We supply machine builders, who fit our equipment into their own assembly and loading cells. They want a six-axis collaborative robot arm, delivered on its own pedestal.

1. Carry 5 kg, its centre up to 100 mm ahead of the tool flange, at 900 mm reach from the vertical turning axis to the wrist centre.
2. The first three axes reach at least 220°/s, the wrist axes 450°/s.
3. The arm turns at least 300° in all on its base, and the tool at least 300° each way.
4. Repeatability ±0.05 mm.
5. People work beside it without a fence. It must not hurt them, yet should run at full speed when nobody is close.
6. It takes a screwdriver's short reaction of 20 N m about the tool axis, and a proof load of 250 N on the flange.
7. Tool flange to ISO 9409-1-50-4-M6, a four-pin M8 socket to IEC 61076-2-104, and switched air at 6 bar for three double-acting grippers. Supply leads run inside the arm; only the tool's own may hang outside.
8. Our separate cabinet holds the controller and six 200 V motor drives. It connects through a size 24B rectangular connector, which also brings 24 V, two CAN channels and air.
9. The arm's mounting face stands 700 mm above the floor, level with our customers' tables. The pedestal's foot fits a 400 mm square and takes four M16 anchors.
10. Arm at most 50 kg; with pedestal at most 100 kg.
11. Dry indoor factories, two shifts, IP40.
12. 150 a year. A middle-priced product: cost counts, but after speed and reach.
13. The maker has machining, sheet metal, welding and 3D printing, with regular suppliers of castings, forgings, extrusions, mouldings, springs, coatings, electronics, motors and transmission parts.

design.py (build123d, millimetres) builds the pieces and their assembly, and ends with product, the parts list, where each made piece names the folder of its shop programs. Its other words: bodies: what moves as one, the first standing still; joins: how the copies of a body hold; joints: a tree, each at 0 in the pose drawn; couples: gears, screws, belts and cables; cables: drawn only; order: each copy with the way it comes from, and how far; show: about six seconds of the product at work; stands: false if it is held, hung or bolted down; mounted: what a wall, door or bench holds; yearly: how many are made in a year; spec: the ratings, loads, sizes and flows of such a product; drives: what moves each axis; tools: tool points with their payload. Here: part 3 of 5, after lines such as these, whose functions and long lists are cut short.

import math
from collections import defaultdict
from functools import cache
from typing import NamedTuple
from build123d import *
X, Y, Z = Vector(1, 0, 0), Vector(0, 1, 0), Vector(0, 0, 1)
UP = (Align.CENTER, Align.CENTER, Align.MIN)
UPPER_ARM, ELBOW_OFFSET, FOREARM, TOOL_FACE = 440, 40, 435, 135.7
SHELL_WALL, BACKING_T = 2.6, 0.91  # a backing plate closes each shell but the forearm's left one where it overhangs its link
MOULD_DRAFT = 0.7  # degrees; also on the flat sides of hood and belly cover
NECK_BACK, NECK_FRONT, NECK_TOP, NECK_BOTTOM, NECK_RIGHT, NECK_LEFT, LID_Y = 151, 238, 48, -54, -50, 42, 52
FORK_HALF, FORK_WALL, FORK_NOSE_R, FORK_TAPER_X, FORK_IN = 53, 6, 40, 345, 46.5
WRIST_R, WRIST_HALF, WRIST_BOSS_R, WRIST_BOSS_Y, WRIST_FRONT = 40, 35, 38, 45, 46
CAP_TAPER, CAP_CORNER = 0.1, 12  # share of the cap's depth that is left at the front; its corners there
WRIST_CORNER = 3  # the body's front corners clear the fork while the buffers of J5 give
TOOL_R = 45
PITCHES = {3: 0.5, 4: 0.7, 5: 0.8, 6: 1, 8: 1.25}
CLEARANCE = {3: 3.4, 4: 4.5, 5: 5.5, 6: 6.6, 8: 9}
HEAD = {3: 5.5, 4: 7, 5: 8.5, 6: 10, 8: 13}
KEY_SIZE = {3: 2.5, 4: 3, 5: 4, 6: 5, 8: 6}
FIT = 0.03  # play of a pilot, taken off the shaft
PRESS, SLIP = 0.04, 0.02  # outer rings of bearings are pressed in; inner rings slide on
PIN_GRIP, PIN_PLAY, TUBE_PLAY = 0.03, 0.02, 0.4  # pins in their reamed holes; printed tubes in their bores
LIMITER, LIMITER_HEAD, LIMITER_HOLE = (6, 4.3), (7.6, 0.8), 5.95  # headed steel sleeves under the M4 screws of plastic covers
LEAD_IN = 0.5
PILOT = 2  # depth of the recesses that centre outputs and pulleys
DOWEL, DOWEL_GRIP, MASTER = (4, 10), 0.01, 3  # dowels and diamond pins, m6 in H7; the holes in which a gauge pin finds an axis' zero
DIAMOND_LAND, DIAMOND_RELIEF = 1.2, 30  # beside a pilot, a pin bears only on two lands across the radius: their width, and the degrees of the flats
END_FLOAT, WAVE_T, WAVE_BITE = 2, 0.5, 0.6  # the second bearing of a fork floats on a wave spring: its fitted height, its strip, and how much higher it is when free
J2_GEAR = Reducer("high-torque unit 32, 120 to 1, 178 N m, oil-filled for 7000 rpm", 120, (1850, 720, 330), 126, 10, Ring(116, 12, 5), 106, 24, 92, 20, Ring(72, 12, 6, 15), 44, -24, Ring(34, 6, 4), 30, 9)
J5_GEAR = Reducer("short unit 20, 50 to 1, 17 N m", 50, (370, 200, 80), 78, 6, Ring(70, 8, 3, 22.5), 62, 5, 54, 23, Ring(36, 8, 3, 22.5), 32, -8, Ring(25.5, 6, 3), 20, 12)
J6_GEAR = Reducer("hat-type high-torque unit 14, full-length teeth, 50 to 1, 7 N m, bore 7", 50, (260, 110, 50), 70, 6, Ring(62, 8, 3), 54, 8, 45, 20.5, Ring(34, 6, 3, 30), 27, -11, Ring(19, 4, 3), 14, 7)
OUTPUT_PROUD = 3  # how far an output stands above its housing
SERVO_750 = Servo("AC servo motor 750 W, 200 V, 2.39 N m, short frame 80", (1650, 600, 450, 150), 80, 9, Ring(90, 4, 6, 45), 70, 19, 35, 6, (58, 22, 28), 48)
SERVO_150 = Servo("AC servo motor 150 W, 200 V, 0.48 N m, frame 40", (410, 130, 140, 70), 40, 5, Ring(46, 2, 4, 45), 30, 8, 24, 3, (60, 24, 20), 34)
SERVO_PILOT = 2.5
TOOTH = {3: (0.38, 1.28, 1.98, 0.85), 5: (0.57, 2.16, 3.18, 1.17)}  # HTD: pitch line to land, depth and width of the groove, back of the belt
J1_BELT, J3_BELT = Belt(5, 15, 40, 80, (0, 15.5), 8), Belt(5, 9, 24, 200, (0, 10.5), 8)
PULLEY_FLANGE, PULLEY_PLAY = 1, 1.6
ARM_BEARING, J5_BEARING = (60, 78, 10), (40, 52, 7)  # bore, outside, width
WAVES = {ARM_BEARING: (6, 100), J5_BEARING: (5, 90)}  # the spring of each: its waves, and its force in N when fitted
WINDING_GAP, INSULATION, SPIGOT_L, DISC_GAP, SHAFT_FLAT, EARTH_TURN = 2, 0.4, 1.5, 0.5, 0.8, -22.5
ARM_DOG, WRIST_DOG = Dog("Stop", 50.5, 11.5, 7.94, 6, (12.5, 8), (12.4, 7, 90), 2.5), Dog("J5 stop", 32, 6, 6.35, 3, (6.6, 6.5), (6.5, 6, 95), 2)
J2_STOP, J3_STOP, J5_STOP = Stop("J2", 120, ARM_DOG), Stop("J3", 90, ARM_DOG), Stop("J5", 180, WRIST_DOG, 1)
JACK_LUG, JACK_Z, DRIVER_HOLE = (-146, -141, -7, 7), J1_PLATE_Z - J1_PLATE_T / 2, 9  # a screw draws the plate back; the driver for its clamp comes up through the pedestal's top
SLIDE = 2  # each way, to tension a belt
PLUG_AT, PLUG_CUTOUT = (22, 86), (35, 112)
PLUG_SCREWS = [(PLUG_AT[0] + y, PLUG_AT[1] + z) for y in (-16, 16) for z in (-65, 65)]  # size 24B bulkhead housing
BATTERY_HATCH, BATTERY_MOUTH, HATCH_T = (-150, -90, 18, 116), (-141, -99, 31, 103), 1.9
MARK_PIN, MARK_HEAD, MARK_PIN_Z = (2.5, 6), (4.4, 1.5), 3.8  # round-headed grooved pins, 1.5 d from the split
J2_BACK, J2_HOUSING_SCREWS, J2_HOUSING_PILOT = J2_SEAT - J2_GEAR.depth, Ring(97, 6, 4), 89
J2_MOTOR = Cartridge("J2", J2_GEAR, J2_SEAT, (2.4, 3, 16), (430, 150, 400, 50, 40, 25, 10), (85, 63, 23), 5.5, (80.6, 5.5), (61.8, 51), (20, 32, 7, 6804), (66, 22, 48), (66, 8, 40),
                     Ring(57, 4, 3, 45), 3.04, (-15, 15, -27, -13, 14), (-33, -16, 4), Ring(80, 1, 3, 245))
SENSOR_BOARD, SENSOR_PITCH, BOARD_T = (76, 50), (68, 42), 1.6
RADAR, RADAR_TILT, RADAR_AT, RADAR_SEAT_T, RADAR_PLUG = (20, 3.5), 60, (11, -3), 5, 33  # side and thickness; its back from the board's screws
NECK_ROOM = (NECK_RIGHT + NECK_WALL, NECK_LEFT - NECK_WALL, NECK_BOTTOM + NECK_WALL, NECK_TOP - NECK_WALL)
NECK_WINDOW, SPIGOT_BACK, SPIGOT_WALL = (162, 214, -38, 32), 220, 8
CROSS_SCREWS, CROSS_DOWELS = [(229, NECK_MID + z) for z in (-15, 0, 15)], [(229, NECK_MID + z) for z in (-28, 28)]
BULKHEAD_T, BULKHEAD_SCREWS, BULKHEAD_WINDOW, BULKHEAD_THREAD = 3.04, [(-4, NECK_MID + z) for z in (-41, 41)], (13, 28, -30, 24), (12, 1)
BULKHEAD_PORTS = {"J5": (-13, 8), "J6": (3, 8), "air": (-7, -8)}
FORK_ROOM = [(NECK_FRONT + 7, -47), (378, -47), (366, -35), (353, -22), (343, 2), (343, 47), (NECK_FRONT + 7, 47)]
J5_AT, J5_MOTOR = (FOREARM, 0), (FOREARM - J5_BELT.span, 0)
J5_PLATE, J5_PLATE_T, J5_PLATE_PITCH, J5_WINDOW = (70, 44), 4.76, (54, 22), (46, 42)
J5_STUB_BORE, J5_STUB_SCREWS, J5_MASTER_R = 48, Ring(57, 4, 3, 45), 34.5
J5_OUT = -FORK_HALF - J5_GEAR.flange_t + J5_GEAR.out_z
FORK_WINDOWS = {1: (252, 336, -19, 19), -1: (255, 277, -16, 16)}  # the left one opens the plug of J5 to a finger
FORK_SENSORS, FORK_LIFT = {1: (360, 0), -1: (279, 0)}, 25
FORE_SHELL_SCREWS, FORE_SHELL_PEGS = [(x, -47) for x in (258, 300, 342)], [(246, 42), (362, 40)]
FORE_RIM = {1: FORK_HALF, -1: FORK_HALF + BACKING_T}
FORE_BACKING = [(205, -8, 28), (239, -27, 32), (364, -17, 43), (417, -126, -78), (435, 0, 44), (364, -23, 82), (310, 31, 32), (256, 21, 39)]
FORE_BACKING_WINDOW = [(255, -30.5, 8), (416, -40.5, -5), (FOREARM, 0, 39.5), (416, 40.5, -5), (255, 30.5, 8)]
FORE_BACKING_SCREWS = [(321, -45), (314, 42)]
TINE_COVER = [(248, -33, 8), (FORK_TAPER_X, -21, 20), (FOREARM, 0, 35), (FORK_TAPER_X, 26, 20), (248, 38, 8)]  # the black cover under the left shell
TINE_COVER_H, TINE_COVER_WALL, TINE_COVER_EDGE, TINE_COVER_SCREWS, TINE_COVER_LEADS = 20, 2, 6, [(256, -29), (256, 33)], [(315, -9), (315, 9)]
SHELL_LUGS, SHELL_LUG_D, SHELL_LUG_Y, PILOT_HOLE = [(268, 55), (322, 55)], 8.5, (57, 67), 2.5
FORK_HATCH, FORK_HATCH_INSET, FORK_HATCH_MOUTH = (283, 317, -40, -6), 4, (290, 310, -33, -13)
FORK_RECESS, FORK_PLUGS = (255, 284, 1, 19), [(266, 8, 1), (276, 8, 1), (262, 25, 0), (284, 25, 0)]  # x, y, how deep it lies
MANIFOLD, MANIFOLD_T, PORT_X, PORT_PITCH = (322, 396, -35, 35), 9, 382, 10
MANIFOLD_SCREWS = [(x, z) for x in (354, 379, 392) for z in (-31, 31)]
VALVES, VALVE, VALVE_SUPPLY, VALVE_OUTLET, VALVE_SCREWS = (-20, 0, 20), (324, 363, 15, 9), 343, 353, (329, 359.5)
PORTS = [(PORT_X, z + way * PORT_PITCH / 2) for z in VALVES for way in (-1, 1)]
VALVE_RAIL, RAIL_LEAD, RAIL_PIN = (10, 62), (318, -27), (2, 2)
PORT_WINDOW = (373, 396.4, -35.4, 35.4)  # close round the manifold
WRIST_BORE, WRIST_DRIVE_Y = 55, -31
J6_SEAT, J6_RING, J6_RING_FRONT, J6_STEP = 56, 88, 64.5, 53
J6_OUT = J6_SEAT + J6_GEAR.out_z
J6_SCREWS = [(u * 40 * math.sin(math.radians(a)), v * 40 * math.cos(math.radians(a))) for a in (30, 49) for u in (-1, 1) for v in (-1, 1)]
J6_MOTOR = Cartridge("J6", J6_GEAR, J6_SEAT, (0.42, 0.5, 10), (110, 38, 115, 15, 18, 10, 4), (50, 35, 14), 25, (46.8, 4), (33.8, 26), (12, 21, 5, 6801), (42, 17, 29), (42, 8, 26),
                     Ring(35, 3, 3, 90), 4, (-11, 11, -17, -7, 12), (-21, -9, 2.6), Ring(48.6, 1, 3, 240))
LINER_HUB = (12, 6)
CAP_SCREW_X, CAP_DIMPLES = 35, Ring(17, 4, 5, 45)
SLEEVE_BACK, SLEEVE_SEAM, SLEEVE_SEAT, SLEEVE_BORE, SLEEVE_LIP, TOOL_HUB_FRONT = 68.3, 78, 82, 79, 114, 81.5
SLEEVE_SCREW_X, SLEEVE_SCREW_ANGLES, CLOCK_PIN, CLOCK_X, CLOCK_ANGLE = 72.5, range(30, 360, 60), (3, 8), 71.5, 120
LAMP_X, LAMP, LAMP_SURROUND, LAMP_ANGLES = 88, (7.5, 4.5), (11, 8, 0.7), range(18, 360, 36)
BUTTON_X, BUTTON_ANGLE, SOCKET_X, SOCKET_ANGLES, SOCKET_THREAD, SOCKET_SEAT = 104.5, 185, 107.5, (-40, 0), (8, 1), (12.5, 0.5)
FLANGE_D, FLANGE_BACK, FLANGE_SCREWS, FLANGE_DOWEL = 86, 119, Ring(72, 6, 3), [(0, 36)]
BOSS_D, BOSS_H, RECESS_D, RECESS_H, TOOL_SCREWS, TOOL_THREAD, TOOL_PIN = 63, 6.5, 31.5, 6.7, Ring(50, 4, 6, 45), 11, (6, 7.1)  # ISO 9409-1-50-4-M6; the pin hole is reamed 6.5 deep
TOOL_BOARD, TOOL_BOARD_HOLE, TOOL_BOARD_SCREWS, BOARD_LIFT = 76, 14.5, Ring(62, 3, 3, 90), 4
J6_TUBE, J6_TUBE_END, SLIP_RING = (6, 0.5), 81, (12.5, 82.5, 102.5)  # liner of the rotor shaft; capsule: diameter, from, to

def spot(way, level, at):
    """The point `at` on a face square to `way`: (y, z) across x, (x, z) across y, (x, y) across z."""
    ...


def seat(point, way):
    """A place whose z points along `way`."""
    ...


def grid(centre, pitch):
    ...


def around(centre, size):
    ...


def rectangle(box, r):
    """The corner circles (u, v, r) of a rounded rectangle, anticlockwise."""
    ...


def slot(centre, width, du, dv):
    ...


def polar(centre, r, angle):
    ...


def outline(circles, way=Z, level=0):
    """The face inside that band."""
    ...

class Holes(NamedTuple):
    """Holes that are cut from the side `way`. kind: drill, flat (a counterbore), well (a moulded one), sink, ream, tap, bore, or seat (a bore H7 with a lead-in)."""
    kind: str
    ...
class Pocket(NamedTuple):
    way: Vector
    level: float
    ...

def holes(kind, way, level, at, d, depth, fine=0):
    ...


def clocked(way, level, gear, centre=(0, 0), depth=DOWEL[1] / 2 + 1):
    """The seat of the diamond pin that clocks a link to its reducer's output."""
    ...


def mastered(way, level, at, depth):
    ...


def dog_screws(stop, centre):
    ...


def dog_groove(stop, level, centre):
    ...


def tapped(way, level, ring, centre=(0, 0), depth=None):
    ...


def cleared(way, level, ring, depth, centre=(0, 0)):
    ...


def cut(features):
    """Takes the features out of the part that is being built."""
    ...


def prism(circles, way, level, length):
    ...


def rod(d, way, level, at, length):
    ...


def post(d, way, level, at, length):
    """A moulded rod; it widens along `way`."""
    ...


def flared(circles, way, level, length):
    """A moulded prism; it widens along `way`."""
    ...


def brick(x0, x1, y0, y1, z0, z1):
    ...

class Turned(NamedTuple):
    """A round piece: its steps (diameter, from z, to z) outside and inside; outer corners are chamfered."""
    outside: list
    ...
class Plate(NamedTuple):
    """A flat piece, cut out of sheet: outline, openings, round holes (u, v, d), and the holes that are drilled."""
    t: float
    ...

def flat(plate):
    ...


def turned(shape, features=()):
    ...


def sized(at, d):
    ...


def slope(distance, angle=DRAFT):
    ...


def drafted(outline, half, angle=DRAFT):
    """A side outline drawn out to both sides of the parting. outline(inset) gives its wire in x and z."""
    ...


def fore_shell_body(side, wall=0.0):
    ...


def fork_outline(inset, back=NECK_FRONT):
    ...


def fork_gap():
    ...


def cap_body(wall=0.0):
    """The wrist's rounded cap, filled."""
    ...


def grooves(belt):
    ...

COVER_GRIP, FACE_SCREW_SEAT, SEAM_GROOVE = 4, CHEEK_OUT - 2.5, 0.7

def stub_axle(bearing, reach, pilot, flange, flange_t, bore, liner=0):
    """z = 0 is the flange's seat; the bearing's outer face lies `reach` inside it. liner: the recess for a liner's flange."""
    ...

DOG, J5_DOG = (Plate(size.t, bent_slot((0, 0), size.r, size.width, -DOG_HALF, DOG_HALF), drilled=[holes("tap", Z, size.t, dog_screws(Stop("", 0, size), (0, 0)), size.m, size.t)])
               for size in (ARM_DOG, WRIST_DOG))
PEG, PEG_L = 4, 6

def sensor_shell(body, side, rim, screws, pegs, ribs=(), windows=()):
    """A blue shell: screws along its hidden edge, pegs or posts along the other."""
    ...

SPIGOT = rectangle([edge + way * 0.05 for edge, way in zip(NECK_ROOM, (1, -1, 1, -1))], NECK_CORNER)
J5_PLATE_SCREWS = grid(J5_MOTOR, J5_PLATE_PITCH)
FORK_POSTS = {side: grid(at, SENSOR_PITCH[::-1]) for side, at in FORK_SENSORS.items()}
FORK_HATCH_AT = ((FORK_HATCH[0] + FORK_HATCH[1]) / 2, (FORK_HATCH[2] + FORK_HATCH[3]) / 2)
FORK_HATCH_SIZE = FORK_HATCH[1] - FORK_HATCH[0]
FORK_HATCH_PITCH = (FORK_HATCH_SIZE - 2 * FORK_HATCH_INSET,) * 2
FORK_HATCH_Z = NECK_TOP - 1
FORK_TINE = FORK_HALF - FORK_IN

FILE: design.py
FORK_CUTS = [
    *[feature for side, spigot in ((1, NECK_ROOM[1]), (-1, NECK_ROOM[0])) for feature in (
        Pocket(side * Y, side * FORK_HALF, rectangle(FORK_WINDOWS[side], 6), FORK_WALL + 1),
        holes("tap", side * Y, side * FORK_HALF, FORK_POSTS[side], 3, 9.5 if side > 0 else 8),
        holes("tap", side * Y, side * FORK_HALF, FORE_SHELL_SCREWS, 3, 8),
        holes("tap", side * Y, spigot, CROSS_SCREWS, 5, SPIGOT_WALL + 0.5),
        holes("ream", side * Y, spigot, CROSS_DOWELS, 6 - PIN_GRIP, SPIGOT_WALL + 0.5))],
    holes("tap", -X, SPIGOT_BACK, BULKHEAD_SCREWS, 3, 7),
    mastered(Y, FORK_HALF, (FOREARM + J5_MASTER_R, 0), FORK_TINE),
    holes("seat", Y, FORK_HALF, [J5_AT], J5_STUB_BORE, FORK_TINE + 1),
    tapped(Y, FORK_HALF, J5_STUB_SCREWS, J5_AT, FORK_TINE),
    holes("sink", Y, FORK_HALF, dog_screws(J5_STOP, J5_AT), CLEARANCE[WRIST_DOG.m], FORK_TINE),
    holes("tap", Y, FORK_HALF, TINE_COVER_SCREWS, 3, 7),
    holes("drill", -Y, -FORK_HALF, FORE_SHELL_PEGS, PEG + 0.3, PEG_L),
    holes("seat", -Y, -FORK_HALF, [J5_AT], J5_GEAR.body + FIT, FORK_TINE + 1),
    tapped(-Y, -FORK_HALF, J5_GEAR.flange_screws, J5_AT, FORK_TINE),
    Pocket(-Y, -FORK_HALF, rectangle(around(J5_MOTOR, J5_WINDOW), 6), FORK_WALL + 1),
    holes("tap", -Y, -FORK_HALF, J5_PLATE_SCREWS + MANIFOLD_SCREWS + FORE_BACKING_SCREWS, 3, 8),
    Pocket(Z, NECK_TOP + 2, rectangle([edge - way * 0.4 for edge, way in zip(FORK_HATCH, (1, -1, 1, -1))], 3.4), NECK_TOP + 2 - FORK_HATCH_Z),
    Pocket(Z, FORK_HATCH_Z, rectangle(FORK_HATCH_MOUTH, 6), FORK_WALL + 1),
    holes("tap", Z, FORK_HATCH_Z, grid(FORK_HATCH_AT, FORK_HATCH_PITCH), 3, FORK_WALL),
    Pocket(Z, NECK_TOP + 2, rectangle(FORK_RECESS, 4), 3),
    holes("flat", Z, NECK_TOP + 2, [(x, y) for x, y, deep in FORK_PLUGS if not deep], 6.4, 3),
    holes("tap", Z, NECK_TOP - 1, [(x, y) for x, y, _ in FORK_PLUGS], 3, FORK_WALL)]


@cache
def fork_room():
    with BuildPart() as room:
        with BuildSketch():
            Polygon(*FORK_ROOM, align=None)
            fillet(vertices(), 3)
        extrude(amount=60, both=True)
        add(drafted(lambda inset: fork_outline(inset + FORK_WALL, SPIGOT_BACK), FORK_HALF), mode=Mode.INTERSECT)
        add(prism(rectangle([edge + way * SPIGOT_WALL for edge, way in zip(NECK_ROOM, (1, -1, 1, -1))], 6), X, SPIGOT_BACK - 30, 65))
    return room.part


def make_forearm_fork():
    with BuildPart() as fork:
        add(drafted(fork_outline, FORK_HALF))
        extrude(outline(SPIGOT, X, SPIGOT_BACK), amount=NECK_FRONT - SPIGOT_BACK, dir=X)
        chamfer(fork.faces().sort_by(Axis.X)[0].edges(), LEAD_IN)
        add([fork_gap(), fork_room()], mode=Mode.SUBTRACT)
        cut(FORK_CUTS)
    return fork.part


FORK_LID = Plate(HATCH_T, rectangle(around((0, 0), (FORK_HATCH_SIZE,) * 2), 3), rounds=sized(grid((0, 0), FORK_HATCH_PITCH), CLEARANCE[3]))
J5_MOTOR_PLATE = Plate(J5_PLATE_T, rectangle(around((0, 0), J5_PLATE), 4), [slot(at, CLEARANCE[3], SLIDE, 0) for at in grid((0, 0), J5_PLATE_PITCH)],
                       [(0, 0, SERVO_150.pilot + 0.2)], [tapped(Z, J5_PLATE_T, SERVO_150.screws, depth=J5_PLATE_T)])
J5_STUB_T = 3
J5_STUB = stub_axle(J5_BEARING, FORK_HALF - WRIST_BOSS_Y, J5_STUB_BORE, 64, J5_STUB_T, 33)
J5_STUB_CUTS = [cleared(Z, J5_STUB_T, J5_STUB_SCREWS, J5_STUB_T)]
BULKHEAD = Plate(BULKHEAD_T, [(y, z, r - 0.7) for y, z, r in SPIGOT], [rectangle(BULKHEAD_WINDOW, 7)],
                 drilled=[holes("drill", Z, BULKHEAD_T, BULKHEAD_SCREWS, CLEARANCE[3], BULKHEAD_T), holes("tap", Z, BULKHEAD_T, BULKHEAD_PORTS.values(), BULKHEAD_THREAD[0], BULKHEAD_T, BULKHEAD_THREAD[1])])


def make_plug_plate():
    return flat(BULKHEAD)


def make_forearm_hatch():
    return flat(FORK_LID)


def make_j5_motor_plate():
    return flat(J5_MOTOR_PLATE)


def make_j5_stub_axle():
    return turned(J5_STUB, J5_STUB_CUTS)


def make_j5_stop_dog():
    return flat(J5_DOG)


def port_window():
    return flared(rectangle(PORT_WINDOW, 4), -Y, -FORK_HALF - 12, 55)

def make_forearm_shell(side):
    if side < 0:
        collar = flared([(x, z, r + 2) for x, z, r in rectangle(PORT_WINDOW, 4)], -Y, MANIFOLD_FACE - 0.6, 30)  # closes the window down to the manifold
        return sensor_shell(fore_shell_body, side, FORE_RIM[side], FORE_SHELL_SCREWS, FORE_SHELL_PEGS, [collar], [port_window()])
    fins = [flared(slot((x, NECK_TOP + 16), 1.3, 0, 11), Y, FORK_HALF + 1, 50) for x in range(278, 314, 7)]
    posts = [post(6, Y, SHELL_LUG_Y[1], at, 40) - Solid.make_cone(PILOT_HOLE / 2, PILOT_HOLE / 2 - slope(40, MOULD_DRAFT), 40, Plane(origin=spot(Y, SHELL_LUG_Y[1], at), z_dir=Y))
             for at in SHELL_LUGS]
    return sensor_shell(fore_shell_body, side, FORE_RIM[side], FORE_SHELL_SCREWS, [], fins + posts)


FORE_BACKING_PLATE = Plate(BACKING_T, FORE_BACKING, [FORE_BACKING_WINDOW],
                           sized(FORE_SHELL_SCREWS + FORE_BACKING_SCREWS, CLEARANCE[3]) + sized(FORE_SHELL_PEGS, PEG + 0.3) + sized(CROSS_SCREWS, HEAD[5] + 1))


def make_forearm_backing():
    return flat(FORE_BACKING_PLATE)


LUG_GRIP = 5


def tine_cover_body(wall=0.0):
    with BuildPart() as body:
        extrude(outline([(x, z, r - wall) for x, z, r in TINE_COVER], Y, FORK_HALF), amount=TINE_COVER_H - wall, dir=Y)
        fillet(body.faces().sort_by(Axis.Y)[-1].edges(), TINE_COVER_EDGE - wall)
    return body.part


def make_tine_cover():
    """Closes the left tine's cable way. It carries the sensor board and, on two lugs, the shell's open edge."""
    top, edge, (inner, outer) = FORK_HALF + TINE_COVER_H, TINE_COVER[-1][1] + TINE_COVER[-1][2], SHELL_LUG_Y
    with BuildPart() as ribs:
        add([rod(10, Y, FORK_HALF, at, TINE_COVER_H) for at in TINE_COVER_SCREWS])
        add(tine_cover_body(TINE_COVER_WALL / 2), mode=Mode.INTERSECT)
    with BuildPart() as cover:
        add(tine_cover_body())
        add(tine_cover_body(TINE_COVER_WALL), mode=Mode.SUBTRACT)
        add([ribs.part, *[rod(8, Y, FORK_HALF, at, FORK_LIFT - RADAR_SEAT_T) for at in FORK_POSTS[1]]])
        for x, z in SHELL_LUGS:
            add([rod(SHELL_LUG_D, Y, inner, (x, z), outer - inner), brick(x - 3, x + 3, inner, outer, edge - 1, z)])
        cut([holes("drill", -Y, inner, SHELL_LUGS, 3.2, outer - inner), holes("flat", -Y, inner, SHELL_LUGS, 6, outer - inner - LUG_GRIP),
             holes("drill", Y, FORK_HALF + FORK_LIFT, FORK_POSTS[1] + TINE_COVER_SCREWS, CLEARANCE[3], FORK_LIFT), holes("flat", Y, top, TINE_COVER_SCREWS, 6.4, TINE_COVER_H - COVER_GRIP),
             *[Pocket(Y, top, slot(at, 9, 5, 0), TINE_COVER_WALL) for at in TINE_COVER_LEADS]])
    return cover.part


MANIFOLD_BACK = -FORK_HALF - FORK_LIFT
MANIFOLD_FACE, GALLERY_Y = MANIFOLD_BACK - MANIFOLD_T, MANIFOLD_BACK - 4.5
MANIFOLD_OUTLINE = rectangle(MANIFOLD, 3)
VALVE_SCREWS_AT = [(x, z) for z in VALVES for x in VALVE_SCREWS]
MANIFOLD_CUTS = [
    holes("drill", -Y, MANIFOLD_FACE, MANIFOLD_SCREWS, CLEARANCE[3], MANIFOLD_T),
    holes("tap", -Y, MANIFOLD_FACE, VALVE_SCREWS_AT, 3, MANIFOLD_T),
    holes("tap", -Y, MANIFOLD_FACE, PORTS, 5, 4),
    holes("drill", -Y, MANIFOLD_FACE, [(VALVE_SUPPLY, z) for z in VALVES] + [(VALVE_OUTLET, z) for _, z in PORTS], 2.5, 5.5),
    holes("drill", X, MANIFOLD[1], [(GALLERY_Y, z) for _, z in PORTS], 4.2, MANIFOLD[1] - VALVE_OUTLET + 1.5),
    holes("tap", X, MANIFOLD[1], [(GALLERY_Y, z) for _, z in PORTS], 5, 6),
    holes("drill", Z, MANIFOLD[3], [(VALVE_SUPPLY, GALLERY_Y)], 5, MANIFOLD[3] - VALVES[0] + 1.5),
    holes("tap", Z, MANIFOLD[3], [(VALVE_SUPPLY, GALLERY_Y)], 6, 6)]


def make_valve_manifold():
    with BuildPart() as manifold:
        extrude(outline(MANIFOLD_OUTLINE, Y, MANIFOLD_FACE), amount=MANIFOLD_T, dir=Y)
        cut(MANIFOLD_CUTS)
    return manifold.part


# ======== Wrist ========

def wrist_outline(grow=0.0):
    r = WRIST_R + grow
    return [(0, 0, r), *[(WRIST_FRONT + 30 * grow - WRIST_CORNER, way * (r - WRIST_CORNER), WRIST_CORNER) for way in (-1, 1)]]


WRIST_CUTS = [
    holes("bore", -Y, -WRIST_BOSS_Y, [(0, 0)], J5_GEAR.body + 1.5, WRIST_BOSS_Y + J5_OUT - PILOT),
    holes("seat", -Y, J5_OUT - PILOT, [(0, 0)], J5_GEAR.out + FIT, PILOT),
    holes("bore", -Y, J5_OUT, [(0, 0)], J5_GEAR.shaft + 4, 12),
    cleared(-Y, J5_OUT, J5_GEAR.out_screws, 12),
    clocked(-Y, J5_OUT, J5_GEAR),
    mastered(Y, WRIST_BOSS_Y, (J5_MASTER_R, 0), 6),
    dog_groove(J5_STOP, WRIST_BOSS_Y, (0, 0)),
    holes("seat", Y, WRIST_BOSS_Y, [(0, 0)], J5_BEARING[1] - PRESS / 2, J5_BEARING[2]),
    holes("bore", Y, WRIST_BOSS_Y - J5_BEARING[2], [(0, 0)], J5_BEARING[1] - 3.5, WRIST_BOSS_Y - J5_BEARING[2] - WRIST_DRIVE_Y),
    holes("seat", X, WRIST_FRONT, [(0, 0)], WRIST_BORE, WRIST_FRONT + WRIST_R + 0.5),
    holes("tap", X, WRIST_FRONT, J6_SCREWS, 3, 8),
    *[holes("tap", side * Z, side * WRIST_R, [(CAP_SCREW_X, 0)], 3, 7) for side in (1, -1)]]


def make_wrist_body():
    with BuildPart() as wrist:
        extrude(outline(wrist_outline(), Y), amount=WRIST_HALF, both=True)
        Cylinder(WRIST_BOSS_R, 2 * WRIST_BOSS_Y, rotation=(90, 0, 0))
        cut(WRIST_CUTS)
    return wrist.part


CAP_GRIP = 2.5


def make_wrist_cap():
    with BuildPart() as bosses:
        add([rod(10, side * Z, 0, (CAP_SCREW_X, 0), 60) for side in (1, -1)])
        add(rod(28, -X, -50, (0, 0), 10))
        add(cap_body(1.2), mode=Mode.INTERSECT)
    with BuildPart() as cap:
        add(cap_body())
        add(cap_body(2.4), mode=Mode.SUBTRACT)
        add(brick(-60, 0, -WRIST_HALF + 3, WRIST_HALF - 3, -0.3, 0.3) - cap_body(0.4), mode=Mode.SUBTRACT)
        add(bosses.part)
        add(prism(rectangle((-70, WRIST_FRONT, -WRIST_HALF - 0.5, WRIST_HALF + 0.5), CAP_CORNER), Z, -70, 140), mode=Mode.INTERSECT)
        extrude(outline(wrist_outline(0.1), Y), amount=WRIST_BOSS_Y, both=True, mode=Mode.SUBTRACT)
        for side in (1, -1):
            cut([holes("drill", side * Z, side * 60, [(CAP_SCREW_X, 0)], CLEARANCE[3], 25), holes("flat", side * Z, side * 60, [(CAP_SCREW_X, 0)], 6.6, 60 - WRIST_R - CAP_GRIP)])
        cut([holes("flat", -X, -60, CAP_DIMPLES.at(), CAP_DIMPLES.m, 8.3)])
    return cap.part


# ======== Motor cartridges of J2 and J6 ========
# Housing, brake, encoder and the liner plate of J6 are centred on each other by spigots

def motor_bores(motor, front):
    """Pilot of the brake, and seats of bearing and stator."""
    lip = motor.back + PILOT
    return [(motor.pilot + FIT, motor.back, lip), (motor.bearing[1] - PRESS / 4, lip, motor.wall), (motor.windings[0] + 1, motor.wall, motor.stack_at), (motor.stator[0] + 0.04, motor.stack_at, front)]


def motor_cuts(motor):
    u, v, d = motor.lead
    wall = motor.wall - motor.back
    return [tapped(-Z, motor.back, motor.screws, depth=wall), holes("flat", -Z, motor.back, [(u, v)], d + 2.4, wall), tapped(-Z, motor.back, motor.earth, depth=5.3)]


def rotor_shaft(motor):
    gear, tail, end, front = motor.gear, motor.encoder_back + 2, motor.stack_at + motor.stator[2], motor.seat + motor.gear.end_z
    return Turned([(motor.bearing[0] - SLIP, tail, motor.wall), (1.1 * motor.bearing[0], motor.wall, motor.stack_at), (motor.rotor[1] - 0.04, motor.stack_at, end), (motor.rotor[1] + 4, end, front + SPIGOT_L)],
                  [(gear.bore, tail, front), (gear.end + FIT, front, front + SPIGOT_L)], 0.3)


def shaft_cuts(motor):
    front = motor.seat + motor.gear.end_z
    return [cleared(Z, front, motor.gear.end_screws, front - motor.stack_at)]


def shaft_flat(motor, play=0.0):
    """What is milled off the tail; the brake's disc and the encoder's ring take their torque by it."""
    return brick(motor.bearing[0] / 2 - SHAFT_FLAT + play, 20, -20, 20, motor.encoder_back, motor.back)


def make_rotor_shaft(motor):
    with BuildPart() as shaft:
        revolve(rotor_shaft(motor).section(), axis=Axis.Z)
        add(shaft_flat(motor), mode=Mode.SUBTRACT)
        cut(shaft_cuts(motor))
    return shaft.part


J2_HOUSING = Turned([(J2_GEAR.body - 1, J2_MOTOR.back, J2_BACK), (J2_HOUSING_PILOT - FIT, J2_BACK, J2_BACK + PILOT)], motor_bores(J2_MOTOR, J2_BACK + PILOT))
J2_HOUSING_CUTS = [cleared(-Z, J2_MOTOR.back, J2_HOUSING_SCREWS, J2_BACK - J2_MOTOR.back), *motor_cuts(J2_MOTOR)]
J2_END_PLATE = Plate(J2_MOTOR.plate_t, [(0, 0, J2_MOTOR.encoder[0] / 2 + 0.5)], rounds=sized(J2_MOTOR.screws.at(), CLEARANCE[3]), drilled=[holes("tap", Z, J2_MOTOR.plate_t, J2_MOTOR.plug_screws, 3, J2_MOTOR.plate_t)])
_j6_body = J6_SEAT - J6_GEAR.depth - 0.5
J6_HOUSING = Turned([(WRIST_BORE - FIT, J6_MOTOR.back, WRIST_FRONT), (2 * TOOL_R, WRIST_FRONT, J6_STEP), (J6_RING, J6_STEP, J6_RING_FRONT)],
                    [*motor_bores(J6_MOTOR, _j6_body), (J6_GEAR.body + FIT, _j6_body, J6_SEAT), (J6_GEAR.flange + 1, J6_SEAT, J6_RING_FRONT)])
J6_HOUSING_CUTS = [holes("drill", Z, J6_RING_FRONT, J6_SCREWS, CLEARANCE[3], J6_RING_FRONT - WRIST_FRONT), tapped(Z, J6_SEAT, J6_GEAR.flange_screws), *motor_cuts(J6_MOTOR)]
J6_MARK = holes("flat", Y, TOOL_R, [(0, (WRIST_FRONT + J6_STEP) / 2)], 2.5, 0.6)  # at zero, the blanking plug lies under it
LINER_BACK = J6_MOTOR.plate_back - LINER_HUB[1]
_liner_front = J6_MOTOR.encoder_back + SPIGOT_L
LINER_PLATE = Turned([(LINER_HUB[0], LINER_BACK, J6_MOTOR.plate_back), (J6_MOTOR.encoder[0], J6_MOTOR.plate_back, J6_MOTOR.encoder_back), (J6_MOTOR.bearing[0] + 1 - FIT, J6_MOTOR.encoder_back, _liner_front)],
                     [(0, LINER_BACK, _liner_front)], 0.3)
LINER_CUTS = [holes("ream", -Z, LINER_BACK, [(0, 0)], J6_TUBE[0] + PIN_PLAY, _liner_front - LINER_BACK), cleared(-Z, J6_MOTOR.plate_back, J6_MOTOR.screws, J6_MOTOR.plate_t),
              holes("tap", -Z, J6_MOTOR.plate_back, J6_MOTOR.plug_screws, 3, J6_MOTOR.plate_t)]
LINER_SCREW = holes("tap", Y, LINER_HUB[0] / 2, [(0, LINER_BACK + LINER_HUB[1] / 2)], 3, LINER_HUB[0] / 2 - 2.5)


def make_j2_housing():
    return turned(J2_HOUSING, J2_HOUSING_CUTS)


def make_j2_end_plate():
    return flat(J2_END_PLATE)


def make_j6_housing():
    return turned(J6_HOUSING, [*J6_HOUSING_CUTS, J6_MARK])


def make_liner_plate():
    """Holds the liner still, and carries the plug of J6."""
    return turned(LINER_PLATE, [*LINER_CUTS, LINER_SCREW])


def make_j6_cable_tube():
    with BuildPart() as tube:
        with BuildSketch(Plane.XY.offset(LINER_BACK)):
            Circle(J6_TUBE[0] / 2)
            Circle(J6_TUBE[0] / 2 - J6_TUBE[1], mode=Mode.SUBTRACT)
        extrude(amount=J6_TUBE_END - LINER_BACK)
    return tube.part


# ======== Tool-end module; z is the wrist's x, y the wrist's z ========

def radial(angle):
    return Vector(math.sin(math.radians(angle)), math.cos(math.radians(angle)), 0)


def radial_hole(kind, angle, r, z, d, depth):
    return Holes(kind, radial(angle), [radial(angle) * r + Z * z], d, depth)


# The sleeve is centred on the hub, stops on its face and is clocked by a pin; so is the flange in the sleeve. Both pilots are H7/g6
TOOL_HUB = Turned([(SLEEVE_SEAT - FIT, SLEEVE_BACK, TOOL_HUB_FRONT)], [(J6_GEAR.body + 2, SLEEVE_BACK, J6_OUT - PILOT), (J6_GEAR.out + FIT, J6_OUT - PILOT, J6_OUT), (20, J6_OUT, TOOL_HUB_FRONT)], 0.3)
TOOL_HUB_CUTS = [cleared(Z, TOOL_HUB_FRONT, J6_GEAR.out_screws, TOOL_HUB_FRONT - J6_OUT), clocked(Z, TOOL_HUB_FRONT, J6_GEAR, depth=TOOL_HUB_FRONT - J6_OUT), tapped(Z, TOOL_HUB_FRONT, TOOL_BOARD_SCREWS)]
TOOL_HUB_RADIALS = [*[radial_hole("tap", angle, SLEEVE_SEAT / 2, SLEEVE_SCREW_X, 3, 7.5) for angle in SLEEVE_SCREW_ANGLES], radial_hole("ream", CLOCK_ANGLE, SLEEVE_SEAT / 2, CLOCK_X, CLOCK_PIN[0] - PIN_GRIP, 5)]
FLANGE_FACE = TOOL_FACE - BOSS_H
SLEEVE = Turned([(2 * TOOL_R, SLEEVE_BACK, FLANGE_FACE - 0.5)],
                [(SLEEVE_SEAT, SLEEVE_BACK, TOOL_HUB_FRONT), (SLEEVE_BORE, TOOL_HUB_FRONT, SLEEVE_LIP), (64, SLEEVE_LIP, FLANGE_BACK), (FLANGE_D, FLANGE_BACK, FLANGE_FACE - 0.5)], 0.3)
SLEEVE_GROOVE = (0.5, 0.4)  # width and depth of the seam
SLEEVE_CUTS = [cleared(Z, FLANGE_BACK, FLANGE_SCREWS, FLANGE_BACK - SLEEVE_LIP), holes("ream", Z, FLANGE_BACK, FLANGE_DOWEL, DOWEL[0], FLANGE_BACK - SLEEVE_LIP)]
SLEEVE_WALL = TOOL_R - SLEEVE_BORE / 2
BUTTON_HOLE, BUTTON_SEAT = 12, (22, 1.6)
SLEEVE_RADIALS = [radial_hole("sink", angle, TOOL_R, SLEEVE_SCREW_X, CLEARANCE[3], TOOL_R - SLEEVE_SEAT / 2 + 0.5) for angle in SLEEVE_SCREW_ANGLES]
# These are drawn on top of the sleeve, and turned to their angles
BUTTON_CUTS = [holes("flat", Y, TOOL_R, [(0, BUTTON_X)], *BUTTON_SEAT), holes("drill", Y, TOOL_R - BUTTON_SEAT[1], [(0, BUTTON_X)], BUTTON_HOLE, SLEEVE_WALL)]
SOCKET_CUTS = [holes("flat", Y, TOOL_R, [(0, SOCKET_X)], *SOCKET_SEAT), holes("tap", Y, TOOL_R - SOCKET_SEAT[1], [(0, SOCKET_X)], SOCKET_THREAD[0], SLEEVE_WALL, SOCKET_THREAD[1])]
LAMP_CUTS = [Pocket(Y, TOOL_R, slot((0, LAMP_X), high, (long - high) / 2, 0), depth) for long, high, depth in (LAMP_SURROUND, (*LAMP, SLEEVE_WALL + 1))]
CLOCK_NOTCH = Pocket(Y, TOOL_R, slot((0, CLOCK_X - 1.5), CLOCK_PIN[0] + PIN_PLAY, 0, 2), TOOL_R - SLEEVE_SEAT / 2 + 0.5)
TOOL_FLANGE = Turned([(FLANGE_D - FIT, FLANGE_BACK, FLANGE_FACE), (BOSS_D - 0.02, FLANGE_FACE, TOOL_FACE)], [(0, FLANGE_BACK, TOOL_FACE - RECESS_H), (RECESS_D, TOOL_FACE - RECESS_H, TOOL_FACE)])
TOOL_FLANGE_CUTS = [tapped(Z, TOOL_FACE, TOOL_SCREWS, depth=TOOL_THREAD), holes("ream", Z, TOOL_FACE, [(0, TOOL_SCREWS.pcd / 2)], *TOOL_PIN), tapped(-Z, FLANGE_BACK, FLANGE_SCREWS, depth=6),
                    holes("ream", -Z, FLANGE_BACK, FLANGE_DOWEL, DOWEL[0] - DOWEL_GRIP, DOWEL[1] / 2 + 0.6)]


def lamp_place(angle):
    return Location(Plane(origin=radial(angle) * TOOL_R + Z * LAMP_X, z_dir=radial(angle), x_dir=radial(angle + 90)))


def make_tool_hub():
    return turned(TOOL_HUB, TOOL_HUB_CUTS + TOOL_HUB_RADIALS)


def make_tool_sleeve():
    with BuildPart() as sleeve:
        revolve(SLEEVE.section(), axis=Axis.Z)
        with BuildSketch(Plane.XY.offset(SLEEVE_SEAM)):
            Circle(TOOL_R + 1)
            Circle(TOOL_R - SLEEVE_GROOVE[1], mode=Mode.SUBTRACT)
        extrude(amount=SLEEVE_GROOVE[0], mode=Mode.SUBTRACT)
        for features, angles in ((LAMP_CUTS, LAMP_ANGLES), (BUTTON_CUTS, [BUTTON_ANGLE]), (SOCKET_CUTS, SOCKET_ANGLES), ([CLOCK_NOTCH], [CLOCK_ANGLE])):
            for feature in features:
                add([Rot(0, 0, -angle) * tool for angle in angles for tool in feature.tools()], mode=Mode.SUBTRACT)
        cut(SLEEVE_CUTS + SLEEVE_RADIALS)
    return sleeve.part


def make_lamp_window():
    with BuildPart() as window:
        with BuildSketch(Plane.XY.offset(-LAMP_SURROUND[2])):
            SlotOverall(LAMP[0] - 0.3, LAMP[1] - 0.3)
        extrude(amount=LAMP_SURROUND[2] - SLEEVE_WALL)
    return window.part


def make_tool_flange():
    return turned(TOOL_FLANGE, TOOL_FLANGE_CUTS)


# ======== Boards ========
# Bare; all lie under covers

BOARD_HOLE, BOARD_CORNER = 3.2, 2


def make_board(size, pitch):
    with BuildPart() as board:
        with BuildSketch():
            RectangleRounded(*size, BOARD_CORNER)
            with GridLocations(*pitch, 2, 2):
                Circle(BOARD_HOLE / 2, mode=Mode.SUBTRACT)
        extrude(amount=BOARD_T)
    return board.part


def make_tool_board():
    with BuildPart() as board:
        with BuildSketch():
            Circle(TOOL_BOARD / 2)
            Circle(TOOL_BOARD_HOLE / 2, mode=Mode.SUBTRACT)
            with Locations(*TOOL_BOARD_SCREWS.at()):
                Circle(BOARD_HOLE / 2, mode=Mode.SUBTRACT)
        extrude(amount=BOARD_T)
    return board.part


# ======== Bought parts ========

RUN = 0.2  # play between the parts of a unit
DOWN = (Align.CENTER, Align.CENTER, Align.MAX)
BUTTON_KEY, SET_KEY = {3: 2, 4: 2.5, 6: 4}, {3: 1.5, 4: 2, 5: 2.5}


def thread(m, start, end, male=False, pitch=None):
    return {"male": male, "d": m, "pitch": pitch or PITCHES[m], "from": list(start), "to": list(end)}


def ring_threads(ring, z, depth):
    return [thread(ring.m, (u, v, z), (u, v, z + depth)) for u, v in ring.at()]


def hexagon(across, z=0):
    with BuildSketch(Plane.XY.offset(z)) as sketch:
        RegularPolygon(across / 2, 6, major_radius=False)
    return sketch.sketch


def make_ring(outside, inside, height):
    """Washers, shims, sleeves and pins."""
    return turned(Turned([(outside, 0, height)], [(inside, 0, height)], min(0.3, height / 8)))


def make_limiter(length):
    (d, bore), (across, height) = LIMITER, LIMITER_HEAD
    return turned(Turned([(d, 0, length - height), (across, length - height, length)], [(bore, 0, length)], 0.2))


def make_diamond_pin():
    """The round shank lies below z = 0; the head stands above, with its lands toward y."""
    d, half = DOWEL[0], DOWEL[1] / 2
    with BuildPart() as pin:
        revolve(Turned([(d, -half, 0), (d - PIN_PLAY, 0, half)], [(0, -half, half)]).section(), axis=Axis.Z)
        with BuildSketch():
            land = math.sqrt(d * d - DIAMOND_LAND ** 2) / 2
            waist = DIAMOND_LAND / 2 + slope(land, DIAMOND_RELIEF)
            tip = waist / slope(1, DIAMOND_RELIEF)
            Circle(d)
            Polygon((waist, 0), (0, tip), (-waist, 0), (0, -tip), align=None, mode=Mode.SUBTRACT)
        extrude(amount=half, mode=Mode.SUBTRACT)
    return pin.part


def make_mark_pin():
    """ISO 8746; the three grooves of its shank are left out"""
    (d, length), (across, height) = MARK_PIN, MARK_HEAD
    with BuildPart() as pin:
        with BuildSketch(Plane.XZ):
            with BuildLine():
                TangentArc((0, height), (across / 2, 0), tangent=(1, 0))
                Polyline((across / 2, 0), (d / 2, 0), (d / 2, LEAD_IN - length), (d / 2 - LEAD_IN / 2, -length), (0, -length), (0, height))
            make_face()
        revolve(axis=Axis.Z)
    return pin.part


def make_cap_screw(m, length):
    with BuildPart() as screw:
        revolve(Turned([(m, -length, 0), (HEAD[m], 0, m)], [(0, -length, m)], m / 15).section(), axis=Axis.Z)
        extrude(hexagon(KEY_SIZE[m], m), amount=-0.55 * m, mode=Mode.SUBTRACT)
    return screw.part


def make_button_screw(m, length, across=1.9, height=0.55):
    with BuildPart() as screw:
        with BuildSketch(Plane.XZ):
            with BuildLine():
                rim, top = (across * m / 2, 0.25), (0.42 * m, height * m)
                Polyline(top, (0, top[1]), (0, -length), (m / 2 - 0.35, -length), (m / 2, 0.35 - length), (m / 2, 0), (rim[0], 0), rim)
                RadiusArc(rim, top, -1.2 * m)
            make_face()
        revolve(axis=Axis.Z)
        extrude(hexagon(BUTTON_KEY[round(m)], height * m), amount=-0.35 * m, mode=Mode.SUBTRACT)
    return screw.part


def make_countersunk_screw(m, length):
    with BuildPart() as screw:
        Cylinder(m / 2, length, align=DOWN)
        Cone(m / 2, 1.12 * m, 0.62 * m, align=DOWN)
        extrude(hexagon(BUTTON_KEY[m]), amount=-0.45 * m, mode=Mode.SUBTRACT)
    return screw.part


def make_set_screw(m, length):
    with BuildPart() as screw:
        Cylinder(m / 2, length, align=DOWN)
        chamfer(screw.edges().sort_by(Axis.Z)[0], 0.4)
        extrude(hexagon(SET_KEY[m]), amount=-m / 2, mode=Mode.SUBTRACT)
    return screw.part


STUD, POST_AF = 6, 5.5


def post_depth(length):
    return min(7, length - 2)


def make_standoff(length):
    with BuildPart() as post:
        extrude(hexagon(POST_AF), amount=length)
        Cylinder(1.5, STUD, align=DOWN)
        with Locations((0, 0, length)):
            Hole(1.5, post_depth(length))
    return post.part


def make_bearing_ring(bearing, outer):
    d, outside, width = bearing[:3]
    pitch = (d + outside) / 2
    return turned(Turned([(outside if outer else pitch - 1.6, 0, width)], [(pitch - 1.6 + RUN if outer else d, 0, width)], 0.3))


def make_thin_bearing_ring(bearing, outer):
    d, outside, width = bearing
    pitch, play = (d + outside) / 2, RUN * outer
    near, far = (width / 2 + way * (width / 4 + play / 2) for way in (-1, 1))
    race = [(pitch - 1.6 + play, 0, near), (pitch + 0.8 + play, near, far), (pitch - 1.6 + play, far, width)]
    return turned(Turned([(outside, 0, width)], race, 0.3) if outer else Turned(race, [(d, 0, width)], 0.3))


def wave_sizes(bearing):
    """It bears on the inner ring only."""
    return bearing[0] + 0.4, math.floor((bearing[0] + bearing[1]) / 2 - 2)


def make_wave_spring(bearing):
    rise, (waves, _) = (END_FLOAT + WAVE_BITE - WAVE_T) / 2, WAVES[bearing]
    rims = [Edge.make_spline([(*polar((0, 0), d / 2, a), rise * (1 + math.cos(math.radians(waves * a)))) for a in range(0, 360, 6)], periodic=True) for d in wave_sizes(bearing)]
    with BuildPart() as spring:
        extrude(Face.make_surface_from_curves(*rims), amount=WAVE_T, dir=Z)
    return spring.part


def make_driver_hole_plug():
    return turned(Turned([(DRIVER_HOLE, -8, 0), (DRIVER_HOLE + 4, 0, 2)], [(0, -8, 2)]))


def make_pad(length, width, height):
    with BuildPart() as pad:
        Box(length, width, height, align=UP)
    return pad.part


# ---- Reducers: housing, output and input of each unit; the teeth stay undrawn

def output_depth(gear):
    return min(12, gear.out_z - 4)


def input_depth(gear):
    return 3 * gear.end_screws.m - 1


def key_top(servo):
    return servo.shaft / 2 + 0.4 * servo.key


def keyway(servo, z0, z1, play=0.0):
    return brick(0, key_top(servo) + play, -servo.key / 2, servo.key / 2, z0, z1)


def make_reducer_housing(gear):
    top, hub, seat_z = gear.out_z - OUTPUT_PROUD, gear.end_z + input_depth(gear) + 2 + RUN, gear.out_z - output_depth(gear) - 2 - RUN
    rear = [(J2_HOUSING_PILOT, -gear.depth, PILOT + RUN - gear.depth)] if gear is J2_GEAR else []
    inside = [*rear, (gear.end + RUN, rear[0][2] if rear else -gear.depth, hub), (gear.shaft + RUN, hub, seat_z), (gear.out + RUN, seat_z, top)]
    shape = Turned([(gear.body, -gear.depth, 0), (gear.flange, 0, gear.flange_t), (gear.body, gear.flange_t, top)], inside, 0.4)
    return turned(shape, [cleared(Z, gear.flange_t, gear.flange_screws, gear.flange_t), *([tapped(-Z, -gear.depth, J2_HOUSING_SCREWS, depth=10)] if rear else [])])


def make_reducer_output(gear):
    back = gear.out_z - output_depth(gear) - 2
    return turned(Turned([(gear.out, back, gear.out_z)], [(gear.shaft + RUN, back, gear.out_z)], 0.4),
                  [holes("flat", Z, gear.out_z, gear.out_screws.at(), gear.out_screws.m, output_depth(gear)), holes("flat", Z, gear.out_z, gear.dowel, DOWEL[0], DOWEL[1] / 2 + 1)])


def make_reducer_input(gear):
    hub, top = gear.end_z + input_depth(gear) + 2, gear.out_z + 1
    with BuildPart() as shaft:
        revolve(Turned([(gear.end, gear.end_z, hub), (gear.shaft, hub, top)], [(gear.bore, gear.end_z, top)], 0.3).section(), axis=Axis.Z)
        cut([holes("flat", -Z, gear.end_z, gear.end_screws.at(), gear.end_screws.m, input_depth(gear))])
    return shaft.part


# ---- Servos

def servo_section(servo, z, notched):
    ring = servo.screws
    with BuildSketch(Plane.XY.offset(z)) as sketch:
        Rectangle(servo.side, servo.side)
        Circle((ring.pcd + HEAD[ring.m] + 1.5) / 2, mode=Mode.INTERSECT)
        with PolarLocations(ring.pcd / 2 + (5 if notched else 0), 4 if notched else ring.count, ring.start):
            if notched:
                SlotCenterToCenter(10, HEAD[ring.m] + 1.5, mode=Mode.SUBTRACT)
            else:
                Circle(CLEARANCE[ring.m] / 2, mode=Mode.SUBTRACT)
    return sketch.sketch


def servo_core(servo, play=0.0):
    """The rotor: shaft, magnets and the tail through the brake."""
    stack, brake, _ = servo.lengths
    steps = [(0.6 * servo.shaft, -stack - brake, -stack + 6), (servo.side / 2, -stack + 6, -servo.flange_t - 3), (servo.shaft, -servo.flange_t - 3, servo.shaft_l)]
    return [rod(d + play, Z, z0 - play / 2, (0, 0), z1 - z0 + play) for d, z0, z1 in steps]


def servo_socket(servo):
    """Where the keyed plug sits, z out of it: behind the large servo, beside the smaller ones."""
    if servo is not SERVO_750:
        return seat(Vector(-servo.encoder / 2, 0, servo.lengths[2] / 2 - sum(servo.lengths)), -X)
    return seat(Vector(0, 0, -sum(servo.lengths)), -Z)


def make_servo_stator(servo):
    with BuildPart() as stator:
        extrude(servo_section(servo, 0, False), amount=-servo.flange_t)
        extrude(servo_section(servo, -servo.flange_t, True), amount=servo.flange_t - servo.lengths[0])
        Cylinder(servo.pilot / 2, SERVO_PILOT, align=UP)
        add(servo_core(servo, RUN), mode=Mode.SUBTRACT)
    return stator.part


def make_servo_rotor(servo):
    with BuildPart() as rotor:
        add([*servo_core(servo), keyway(servo, SERVO_PILOT + 1.5, servo.shaft_l - 1)])
    return rotor.part


def make_servo_brake(servo):
    with BuildPart() as brake:
        extrude(servo_section(servo, -servo.lengths[0], True), amount=-servo.lengths[1])
        add(servo_core(servo, RUN), mode=Mode.SUBTRACT)
    return brake.part


SOCKET_DEPTH = 5


def make_servo_encoder(servo):
    with BuildPart() as encoder:
        add(rod(servo.encoder, Z, -sum(servo.lengths), (0, 0), servo.lengths[2]))
        fillet(encoder.edges().sort_by(Axis.Z)[0], 2)
        add(servo_core(servo, RUN), mode=Mode.SUBTRACT)
        with BuildSketch(Plane(servo_socket(servo))):
            Trapezoid(15, 9, 78)
        extrude(amount=-SOCKET_DEPTH, mode=Mode.SUBTRACT)
    return encoder.part


# ---- Belts and motor pulleys; z = 0 is the middle of the belt

SET_SCREW = (4, 6)


def hub_middle(belt):
    return -(belt.width + PULLEY_PLAY + belt.hub) / 2 - PULLEY_FLANGE


def make_motor_pulley(servo, belt):
    half = (belt.width + PULLEY_PLAY) / 2
    with BuildPart() as pulley:
        add(rod(2 * belt.tip, Z, -half, (0, 0), 2 * half))
        extrude(grooves(belt._replace(toothed=(-half, half))), amount=2 * half, dir=Z, mode=Mode.SUBTRACT)
        add([rod(2 * belt.tip + 5, way * Z, way * half, (0, 0), PULLEY_FLANGE) for way in ((-1,) if belt is J1_BELT else (1, -1))])
        add(rod(2 * (key_top(servo) + SET_SCREW[1]), -Z, -half - PULLEY_FLANGE, (0, 0), belt.hub))
        add([rod(servo.shaft, Z, -40, (0, 0), 80), keyway(servo, -40, 40, RUN), rod(SET_SCREW[0], X, 0, (0, hub_middle(belt)), 40)], mode=Mode.SUBTRACT)
    return pulley.part


def belt_teeth(belt):
    return belt.teeth + round(2 * belt.span / belt.pitch)


def make_belt(belt):
    """Round the driven pulley at the origin and the motor's at x = span."""
    land, depth, width, back = TOOTH[belt.pitch]
    lap = belt_teeth(belt) * belt.pitch / 2

    def along(s, out):
        way, s, r = (1 if s < lap else -1), s % lap, belt.radius + out
        turn = max(s - belt.span, 0) / belt.radius
        return belt.span / 2 + way * (min(s, belt.span) - belt.span / 2 + r * math.sin(turn)), way * r * math.cos(turn), -belt.width / 2

    flank = [(0.2 * width, 0.88 * depth), (0.42 * width, 0.5 * depth), (0.45 * width, 0)]
    teeth = [along((k + 0.5) * belt.pitch + u, -land - h) for k in range(belt_teeth(belt)) for u, h in [(-u, h) for u, h in flank[::-1]] + flank]
    with BuildPart() as band:
        smooth = outline([(0, 0, belt.radius + back), (belt.span, 0, belt.radius + back)], Z, -belt.width / 2)
        extrude(Face(smooth.outer_wire(), [Wire.make_polygon(teeth)]), amount=belt.width, dir=Z)
    return band.part


# ---- Frameless motors, brakes, encoders and slip ring, drawn where they sit along their axis

def make_stator(motor):
    (outside, bore, stack), (across, overhang) = motor.stator, motor.windings
    with BuildPart() as stator:
        add([rod(outside, Z, motor.stack_at, (0, 0), stack), rod(across, Z, motor.stack_at - overhang, (0, 0), stack + 2 * overhang)])
        add(rod(bore, Z, motor.stack_at - overhang, (0, 0), stack + 2 * overhang), mode=Mode.SUBTRACT)
    return stator.part


def make_winding_sleeve(motor):
    ends, d = (motor.wall, motor.stack_at), motor.windings[0] + 0.9
    return turned(Turned([(d, *ends)], [(d - 2 * INSULATION, *ends)], 0.05))


def make_rotor(motor):
    ends = motor.stack_at, motor.stack_at + motor.stator[2]
    return turned(Turned([(motor.rotor[0], *ends)], [(motor.rotor[1], *ends)], 0.2))


def make_brake(motor):
    (outside, length, disc), bore, back, front = motor.brake, motor.bearing[0] + 1, motor.brake_back, motor.back
    shape = Turned([(outside, back, front), (motor.pilot, front, front + SPIGOT_L)],
                   [(motor.encoder[2] + 4, back, back + PILOT), (bore, back + PILOT, front - 8), (disc + 2 * DISC_GAP, front - 8, front - 2), (bore, front - 2, front + SPIGOT_L)], 0.3)
    return turned(shape, [cleared(Z, front, motor.screws, length)])

def keyed_ring(motor, outside, back, front):
    with BuildPart() as ring:
        revolve(Turned([(outside, back, front)], [(0, back, front)], 0.3).section(), axis=Axis.Z)
        add(rod(motor.bearing[0], Z, back, (0, 0), front - back) - shaft_flat(motor, SLIP), mode=Mode.SUBTRACT)
    return ring.part


def make_brake_disc(motor):
    return keyed_ring(motor, motor.brake[2], motor.back - 8 + RUN, motor.back - 2 - RUN)


def make_encoder(motor):
    (outside, length, ring), back, front = motor.encoder, motor.encoder_back, motor.brake_back
    shape = Turned([(outside, back, front), (ring + 4 - FIT, front, front + SPIGOT_L)], [(motor.bearing[0] + 1, back, back + 2 - RUN), (ring + 2 * DISC_GAP, back + 2 - RUN, front + SPIGOT_L)], 0.3)
    return turned(shape, [cleared(Z, front, motor.screws, length)])


def make_encoder_ring(motor):
    return keyed_ring(motor, motor.encoder[2], motor.encoder_back + 2, motor.brake_back - 1)


PLUG_GRIP = 5.5


def make_motor_plug(motor):
    """Both halves, mated"""
    *box, height = motor.plug
    with BuildPart() as plug:
        add(prism(rectangle(box, 1), -Z, motor.plate_back, height))
        cut([holes("drill", Z, motor.plate_back, motor.plug_screws, CLEARANCE[3], height), holes("flat", -Z, motor.plate_back - height, motor.plug_screws, 6, height - PLUG_GRIP)])
    return plug.part


PORT_THREAD, WRIST_PLUG, AIR_UNION = 9, (11, 27), (10, 12)  # diameter and length before the plate


def make_wrist_plug():
    """Socket and plug, mated"""
    d, length = WRIST_PLUG
    return turned(Turned([(BULKHEAD_THREAD[0], -PORT_THREAD, 0), (15, 0, 2), (d, 2, length - 6), (d - 3, length - 6, length)], [(0, -PORT_THREAD, length)]))


def make_air_union():
    with BuildPart() as union:
        add([rod(BULKHEAD_THREAD[0], -Z, 0, (0, 0), PORT_THREAD), rod(AIR_UNION[0], Z, 0, (0, 0), AIR_UNION[1])])
        extrude(hexagon(14), amount=3)
        Hole(4.1 / 2)
    return union.part


SMALL_LUG_T, SMALL_LUG_BARREL = 0.5, (6.3, 7)  # how far off the screw, and how high


def make_angled_earth_lug():
    off, height = SMALL_LUG_BARREL
    with BuildPart() as lug:
        add([prism([(0, 0, 3), (off, 0, 1.6)], Z, 0, SMALL_LUG_T), rod(3, Z, 0, (off, 0), height)])
        Hole(1.6)
    return lug.part


SLIP_STUB = J6_TUBE[0] - 2 * J6_TUBE[1] - 0.04


def make_slip_ring_housing():
    d, back, front = SLIP_RING
    return turned(Turned([(d, back, front)], [(SLIP_STUB + RUN, back, front - 3), (0, front - 3, front)], 0.3))


def make_slip_ring_rotor():
    back, front = J6_TUBE_END - 4, SLIP_RING[2] - 3 - RUN
    return turned(Turned([(SLIP_STUB, back, front)], [(0, back, front)], 0.3))


def make_grommet():
    """z = 0 is the board's underside."""
    steps = [(TOOL_BOARD_HOLE + 3, -1, 0), (TOOL_BOARD_HOLE, 0, BOARD_T), (TOOL_BOARD_HOLE + 3, BOARD_T, BOARD_T + 1)]
    return turned(Turned(steps, [(SLIP_RING[0] - 0.2, -1, BOARD_T + 1)], 0.2))


# ---- Tool-end fittings; z = 0 is their seat

BUTTON_THREAD, BUTTON_NUT, NUT_T = 10, 14, 2.5
NUT_SEAT = math.sqrt((SLEEVE_BORE / 2) ** 2 - BUTTON_NUT ** 2 / 3)  # where its corners meet the sleeve's bore


def make_push_button():
    return turned(Turned([(BUTTON_HOLE - 2, -BUTTON_THREAD - 4, -BUTTON_THREAD), (BUTTON_HOLE, -BUTTON_THREAD, 0), (BUTTON_SEAT[0] - 3, 0, 2), (BUTTON_SEAT[0] - 6, 2, 2.6)], [(0, -BUTTON_THREAD - 4, 2.6)]))


def make_button_nut():
    with BuildPart() as nut:
        extrude(hexagon(BUTTON_NUT), amount=-NUT_T)
        Hole(BUTTON_HOLE / 2)
    return nut.part


def make_tool_socket():
    """Its nose takes the coupling of an M8 x 1 cordset to IEC 61076-2-104."""
    with BuildPart() as socket:
        Cylinder(SOCKET_THREAD[0] / 2, 9, align=DOWN)
        extrude(hexagon(10), amount=2.5)
        Cylinder(4.8, 8, align=UP)
        add(rod(SOCKET_THREAD[0], Z, 3, (0, 0), 5) - rod(5.2, Z, 3, (0, 0), 4.5), mode=Mode.SUBTRACT)
        with Locations((0, 0, 7.5)), PolarLocations(1.7, 4, 45):
            Hole(0.5, 6)
    return socket.part


def make_blanking_plug():
    with BuildPart() as plug:
        revolve(Turned([(8, -5, 0), (11, 0, 2.5)], [(0, -5, 2.5)]).section(), axis=Axis.Z)
        with Locations((0, 0, 2.5)):
            Box(12, 1.2, 2.4, rotation=(0, 0, 50), mode=Mode.SUBTRACT)
    return plug.part


# ---- Air

VALVE_GRIP, ELBOW_FITTING = 7, (8, 9, 14)  # body, height of the tube's axis, reach


def make_valve():
    """x as on the forearm; z = 0 lies on the manifold."""
    x0, x1, width, height = VALVE
    with BuildPart() as valve:
        add(prism(rectangle((x0, x1, -width / 2, width / 2), 1), Z, 0, height))
        at = [(x, 0) for x in VALVE_SCREWS]
        cut([holes("drill", Z, height, at, CLEARANCE[3], height), holes("flat", Z, height, at, 6, height - VALVE_GRIP),
             holes("drill", -Z, 0, [(VALVE_SUPPLY, 0), (VALVE_OUTLET, PORT_PITCH / 2), (VALVE_OUTLET, -PORT_PITCH / 2)], 2, 4),
             holes("flat", -X, x0, [(way * PORT_PITCH / 2, height / 2) for way in (1, -1)], RAIL_PIN[0] - PIN_GRIP, RAIL_PIN[1] + 0.5)])
    return valve.part


def make_valve_rail():
    """Plugs onto the coils of all three valves."""
    x0, _, _, height = VALVE
    with BuildPart() as rail:
        add(prism(rectangle((x0 - VALVE_RAIL[0], x0, -VALVE_RAIL[1] / 2, VALVE_RAIL[1] / 2), 1), Z, 0.5, height - 1))
        add([rod(RAIL_PIN[0], X, x0, (z, height / 2), RAIL_PIN[1]) for _, z in PORTS])
    return rail.part


def make_port_plug():
    with BuildPart() as plug:
        revolve(Turned([(5, -2.8, 0), (7.5, 0, 3)], [(0, -2.8, 3)], 0.4).section(), axis=Axis.Z)
        extrude(hexagon(2.5, 3), amount=-2, mode=Mode.SUBTRACT)
    return plug.part


def make_air_elbow():
    body, height, reach = ELBOW_FITTING
    with BuildPart() as fitting:
        Cylinder(3, 4, align=DOWN)
        extrude(hexagon(body), amount=3.5)
        add([rod(body - 1, Z, 0, (0, 0), height + body / 2 + 0.5), rod(body, -X, 0, (0, height), reach)])
        add([rod(2.8, Z, -4, (0, 0), height + 4), rod(4.1, -X, 0, (0, height), reach)], mode=Mode.SUBTRACT)
    return fitting.part


# ---- Base connector, size 24B; z out of the plate, y up

PLUG_BODY, PLUG_FLANGE, PLUG_H, PLUG_HOOD_H, PLUG_WALL = (43, 120), (45, 140, 4), 27, 52, 3.5
GLANDS, GLAND = [(0, 28), (0, -28)], (25, 32, 38, 17.2)  # thread, across flats, height, bore


def plug_outline(inset=0.0):
    return rectangle(around((0, 0), [side - 2 * inset for side in PLUG_BODY]), 6 - inset)


def make_connector_housing():
    with BuildPart() as housing:
        add([prism(rectangle(around((0, 0), PLUG_FLANGE[:2]), 3), Z, 0, PLUG_FLANGE[2]), prism(plug_outline(), Z, 0, PLUG_H)])
        cut([Pocket(Z, PLUG_H, plug_outline(PLUG_WALL), PLUG_H), holes("drill", Z, PLUG_FLANGE[2], [(u - PLUG_AT[0], v - PLUG_AT[1]) for u, v in PLUG_SCREWS], CLEARANCE[4], PLUG_FLANGE[2])])
    return housing.part


def make_connector_insert():
    with BuildPart() as insert:
        add(prism(plug_outline(PLUG_WALL), Z, PLUG_FLANGE[2], PLUG_H))
    return insert.part


def make_connector_hood():
    top = PLUG_H + PLUG_HOOD_H
    with BuildPart() as hood:
        add(prism(plug_outline(), Z, PLUG_H, PLUG_HOOD_H))
        chamfer(hood.faces().sort_by(Axis.Z)[-1].edges(), 3)
        cut([Pocket(-Z, PLUG_H, plug_outline(PLUG_WALL), PLUG_HOOD_H - 10), holes("drill", Z, top, GLANDS, GLAND[0], 10)])
    return hood.part


def make_connector_lever():
    """A stirrup that draws the hood down."""
    with BuildPart() as lever:
        add(prism([(34, 12, 5), (62, 44, 5), (36, 38, 5)], X, -PLUG_BODY[0] / 2 - 1.5, PLUG_BODY[0] + 3))
        add(brick(-PLUG_BODY[0] / 2, PLUG_BODY[0] / 2, -PLUG_BODY[1] / 2 - 4, PLUG_BODY[1] / 2 + 4, 0, 60), mode=Mode.SUBTRACT)
    return lever.part


LUG_T, LUG_BARREL = 0.8, (9, 16)
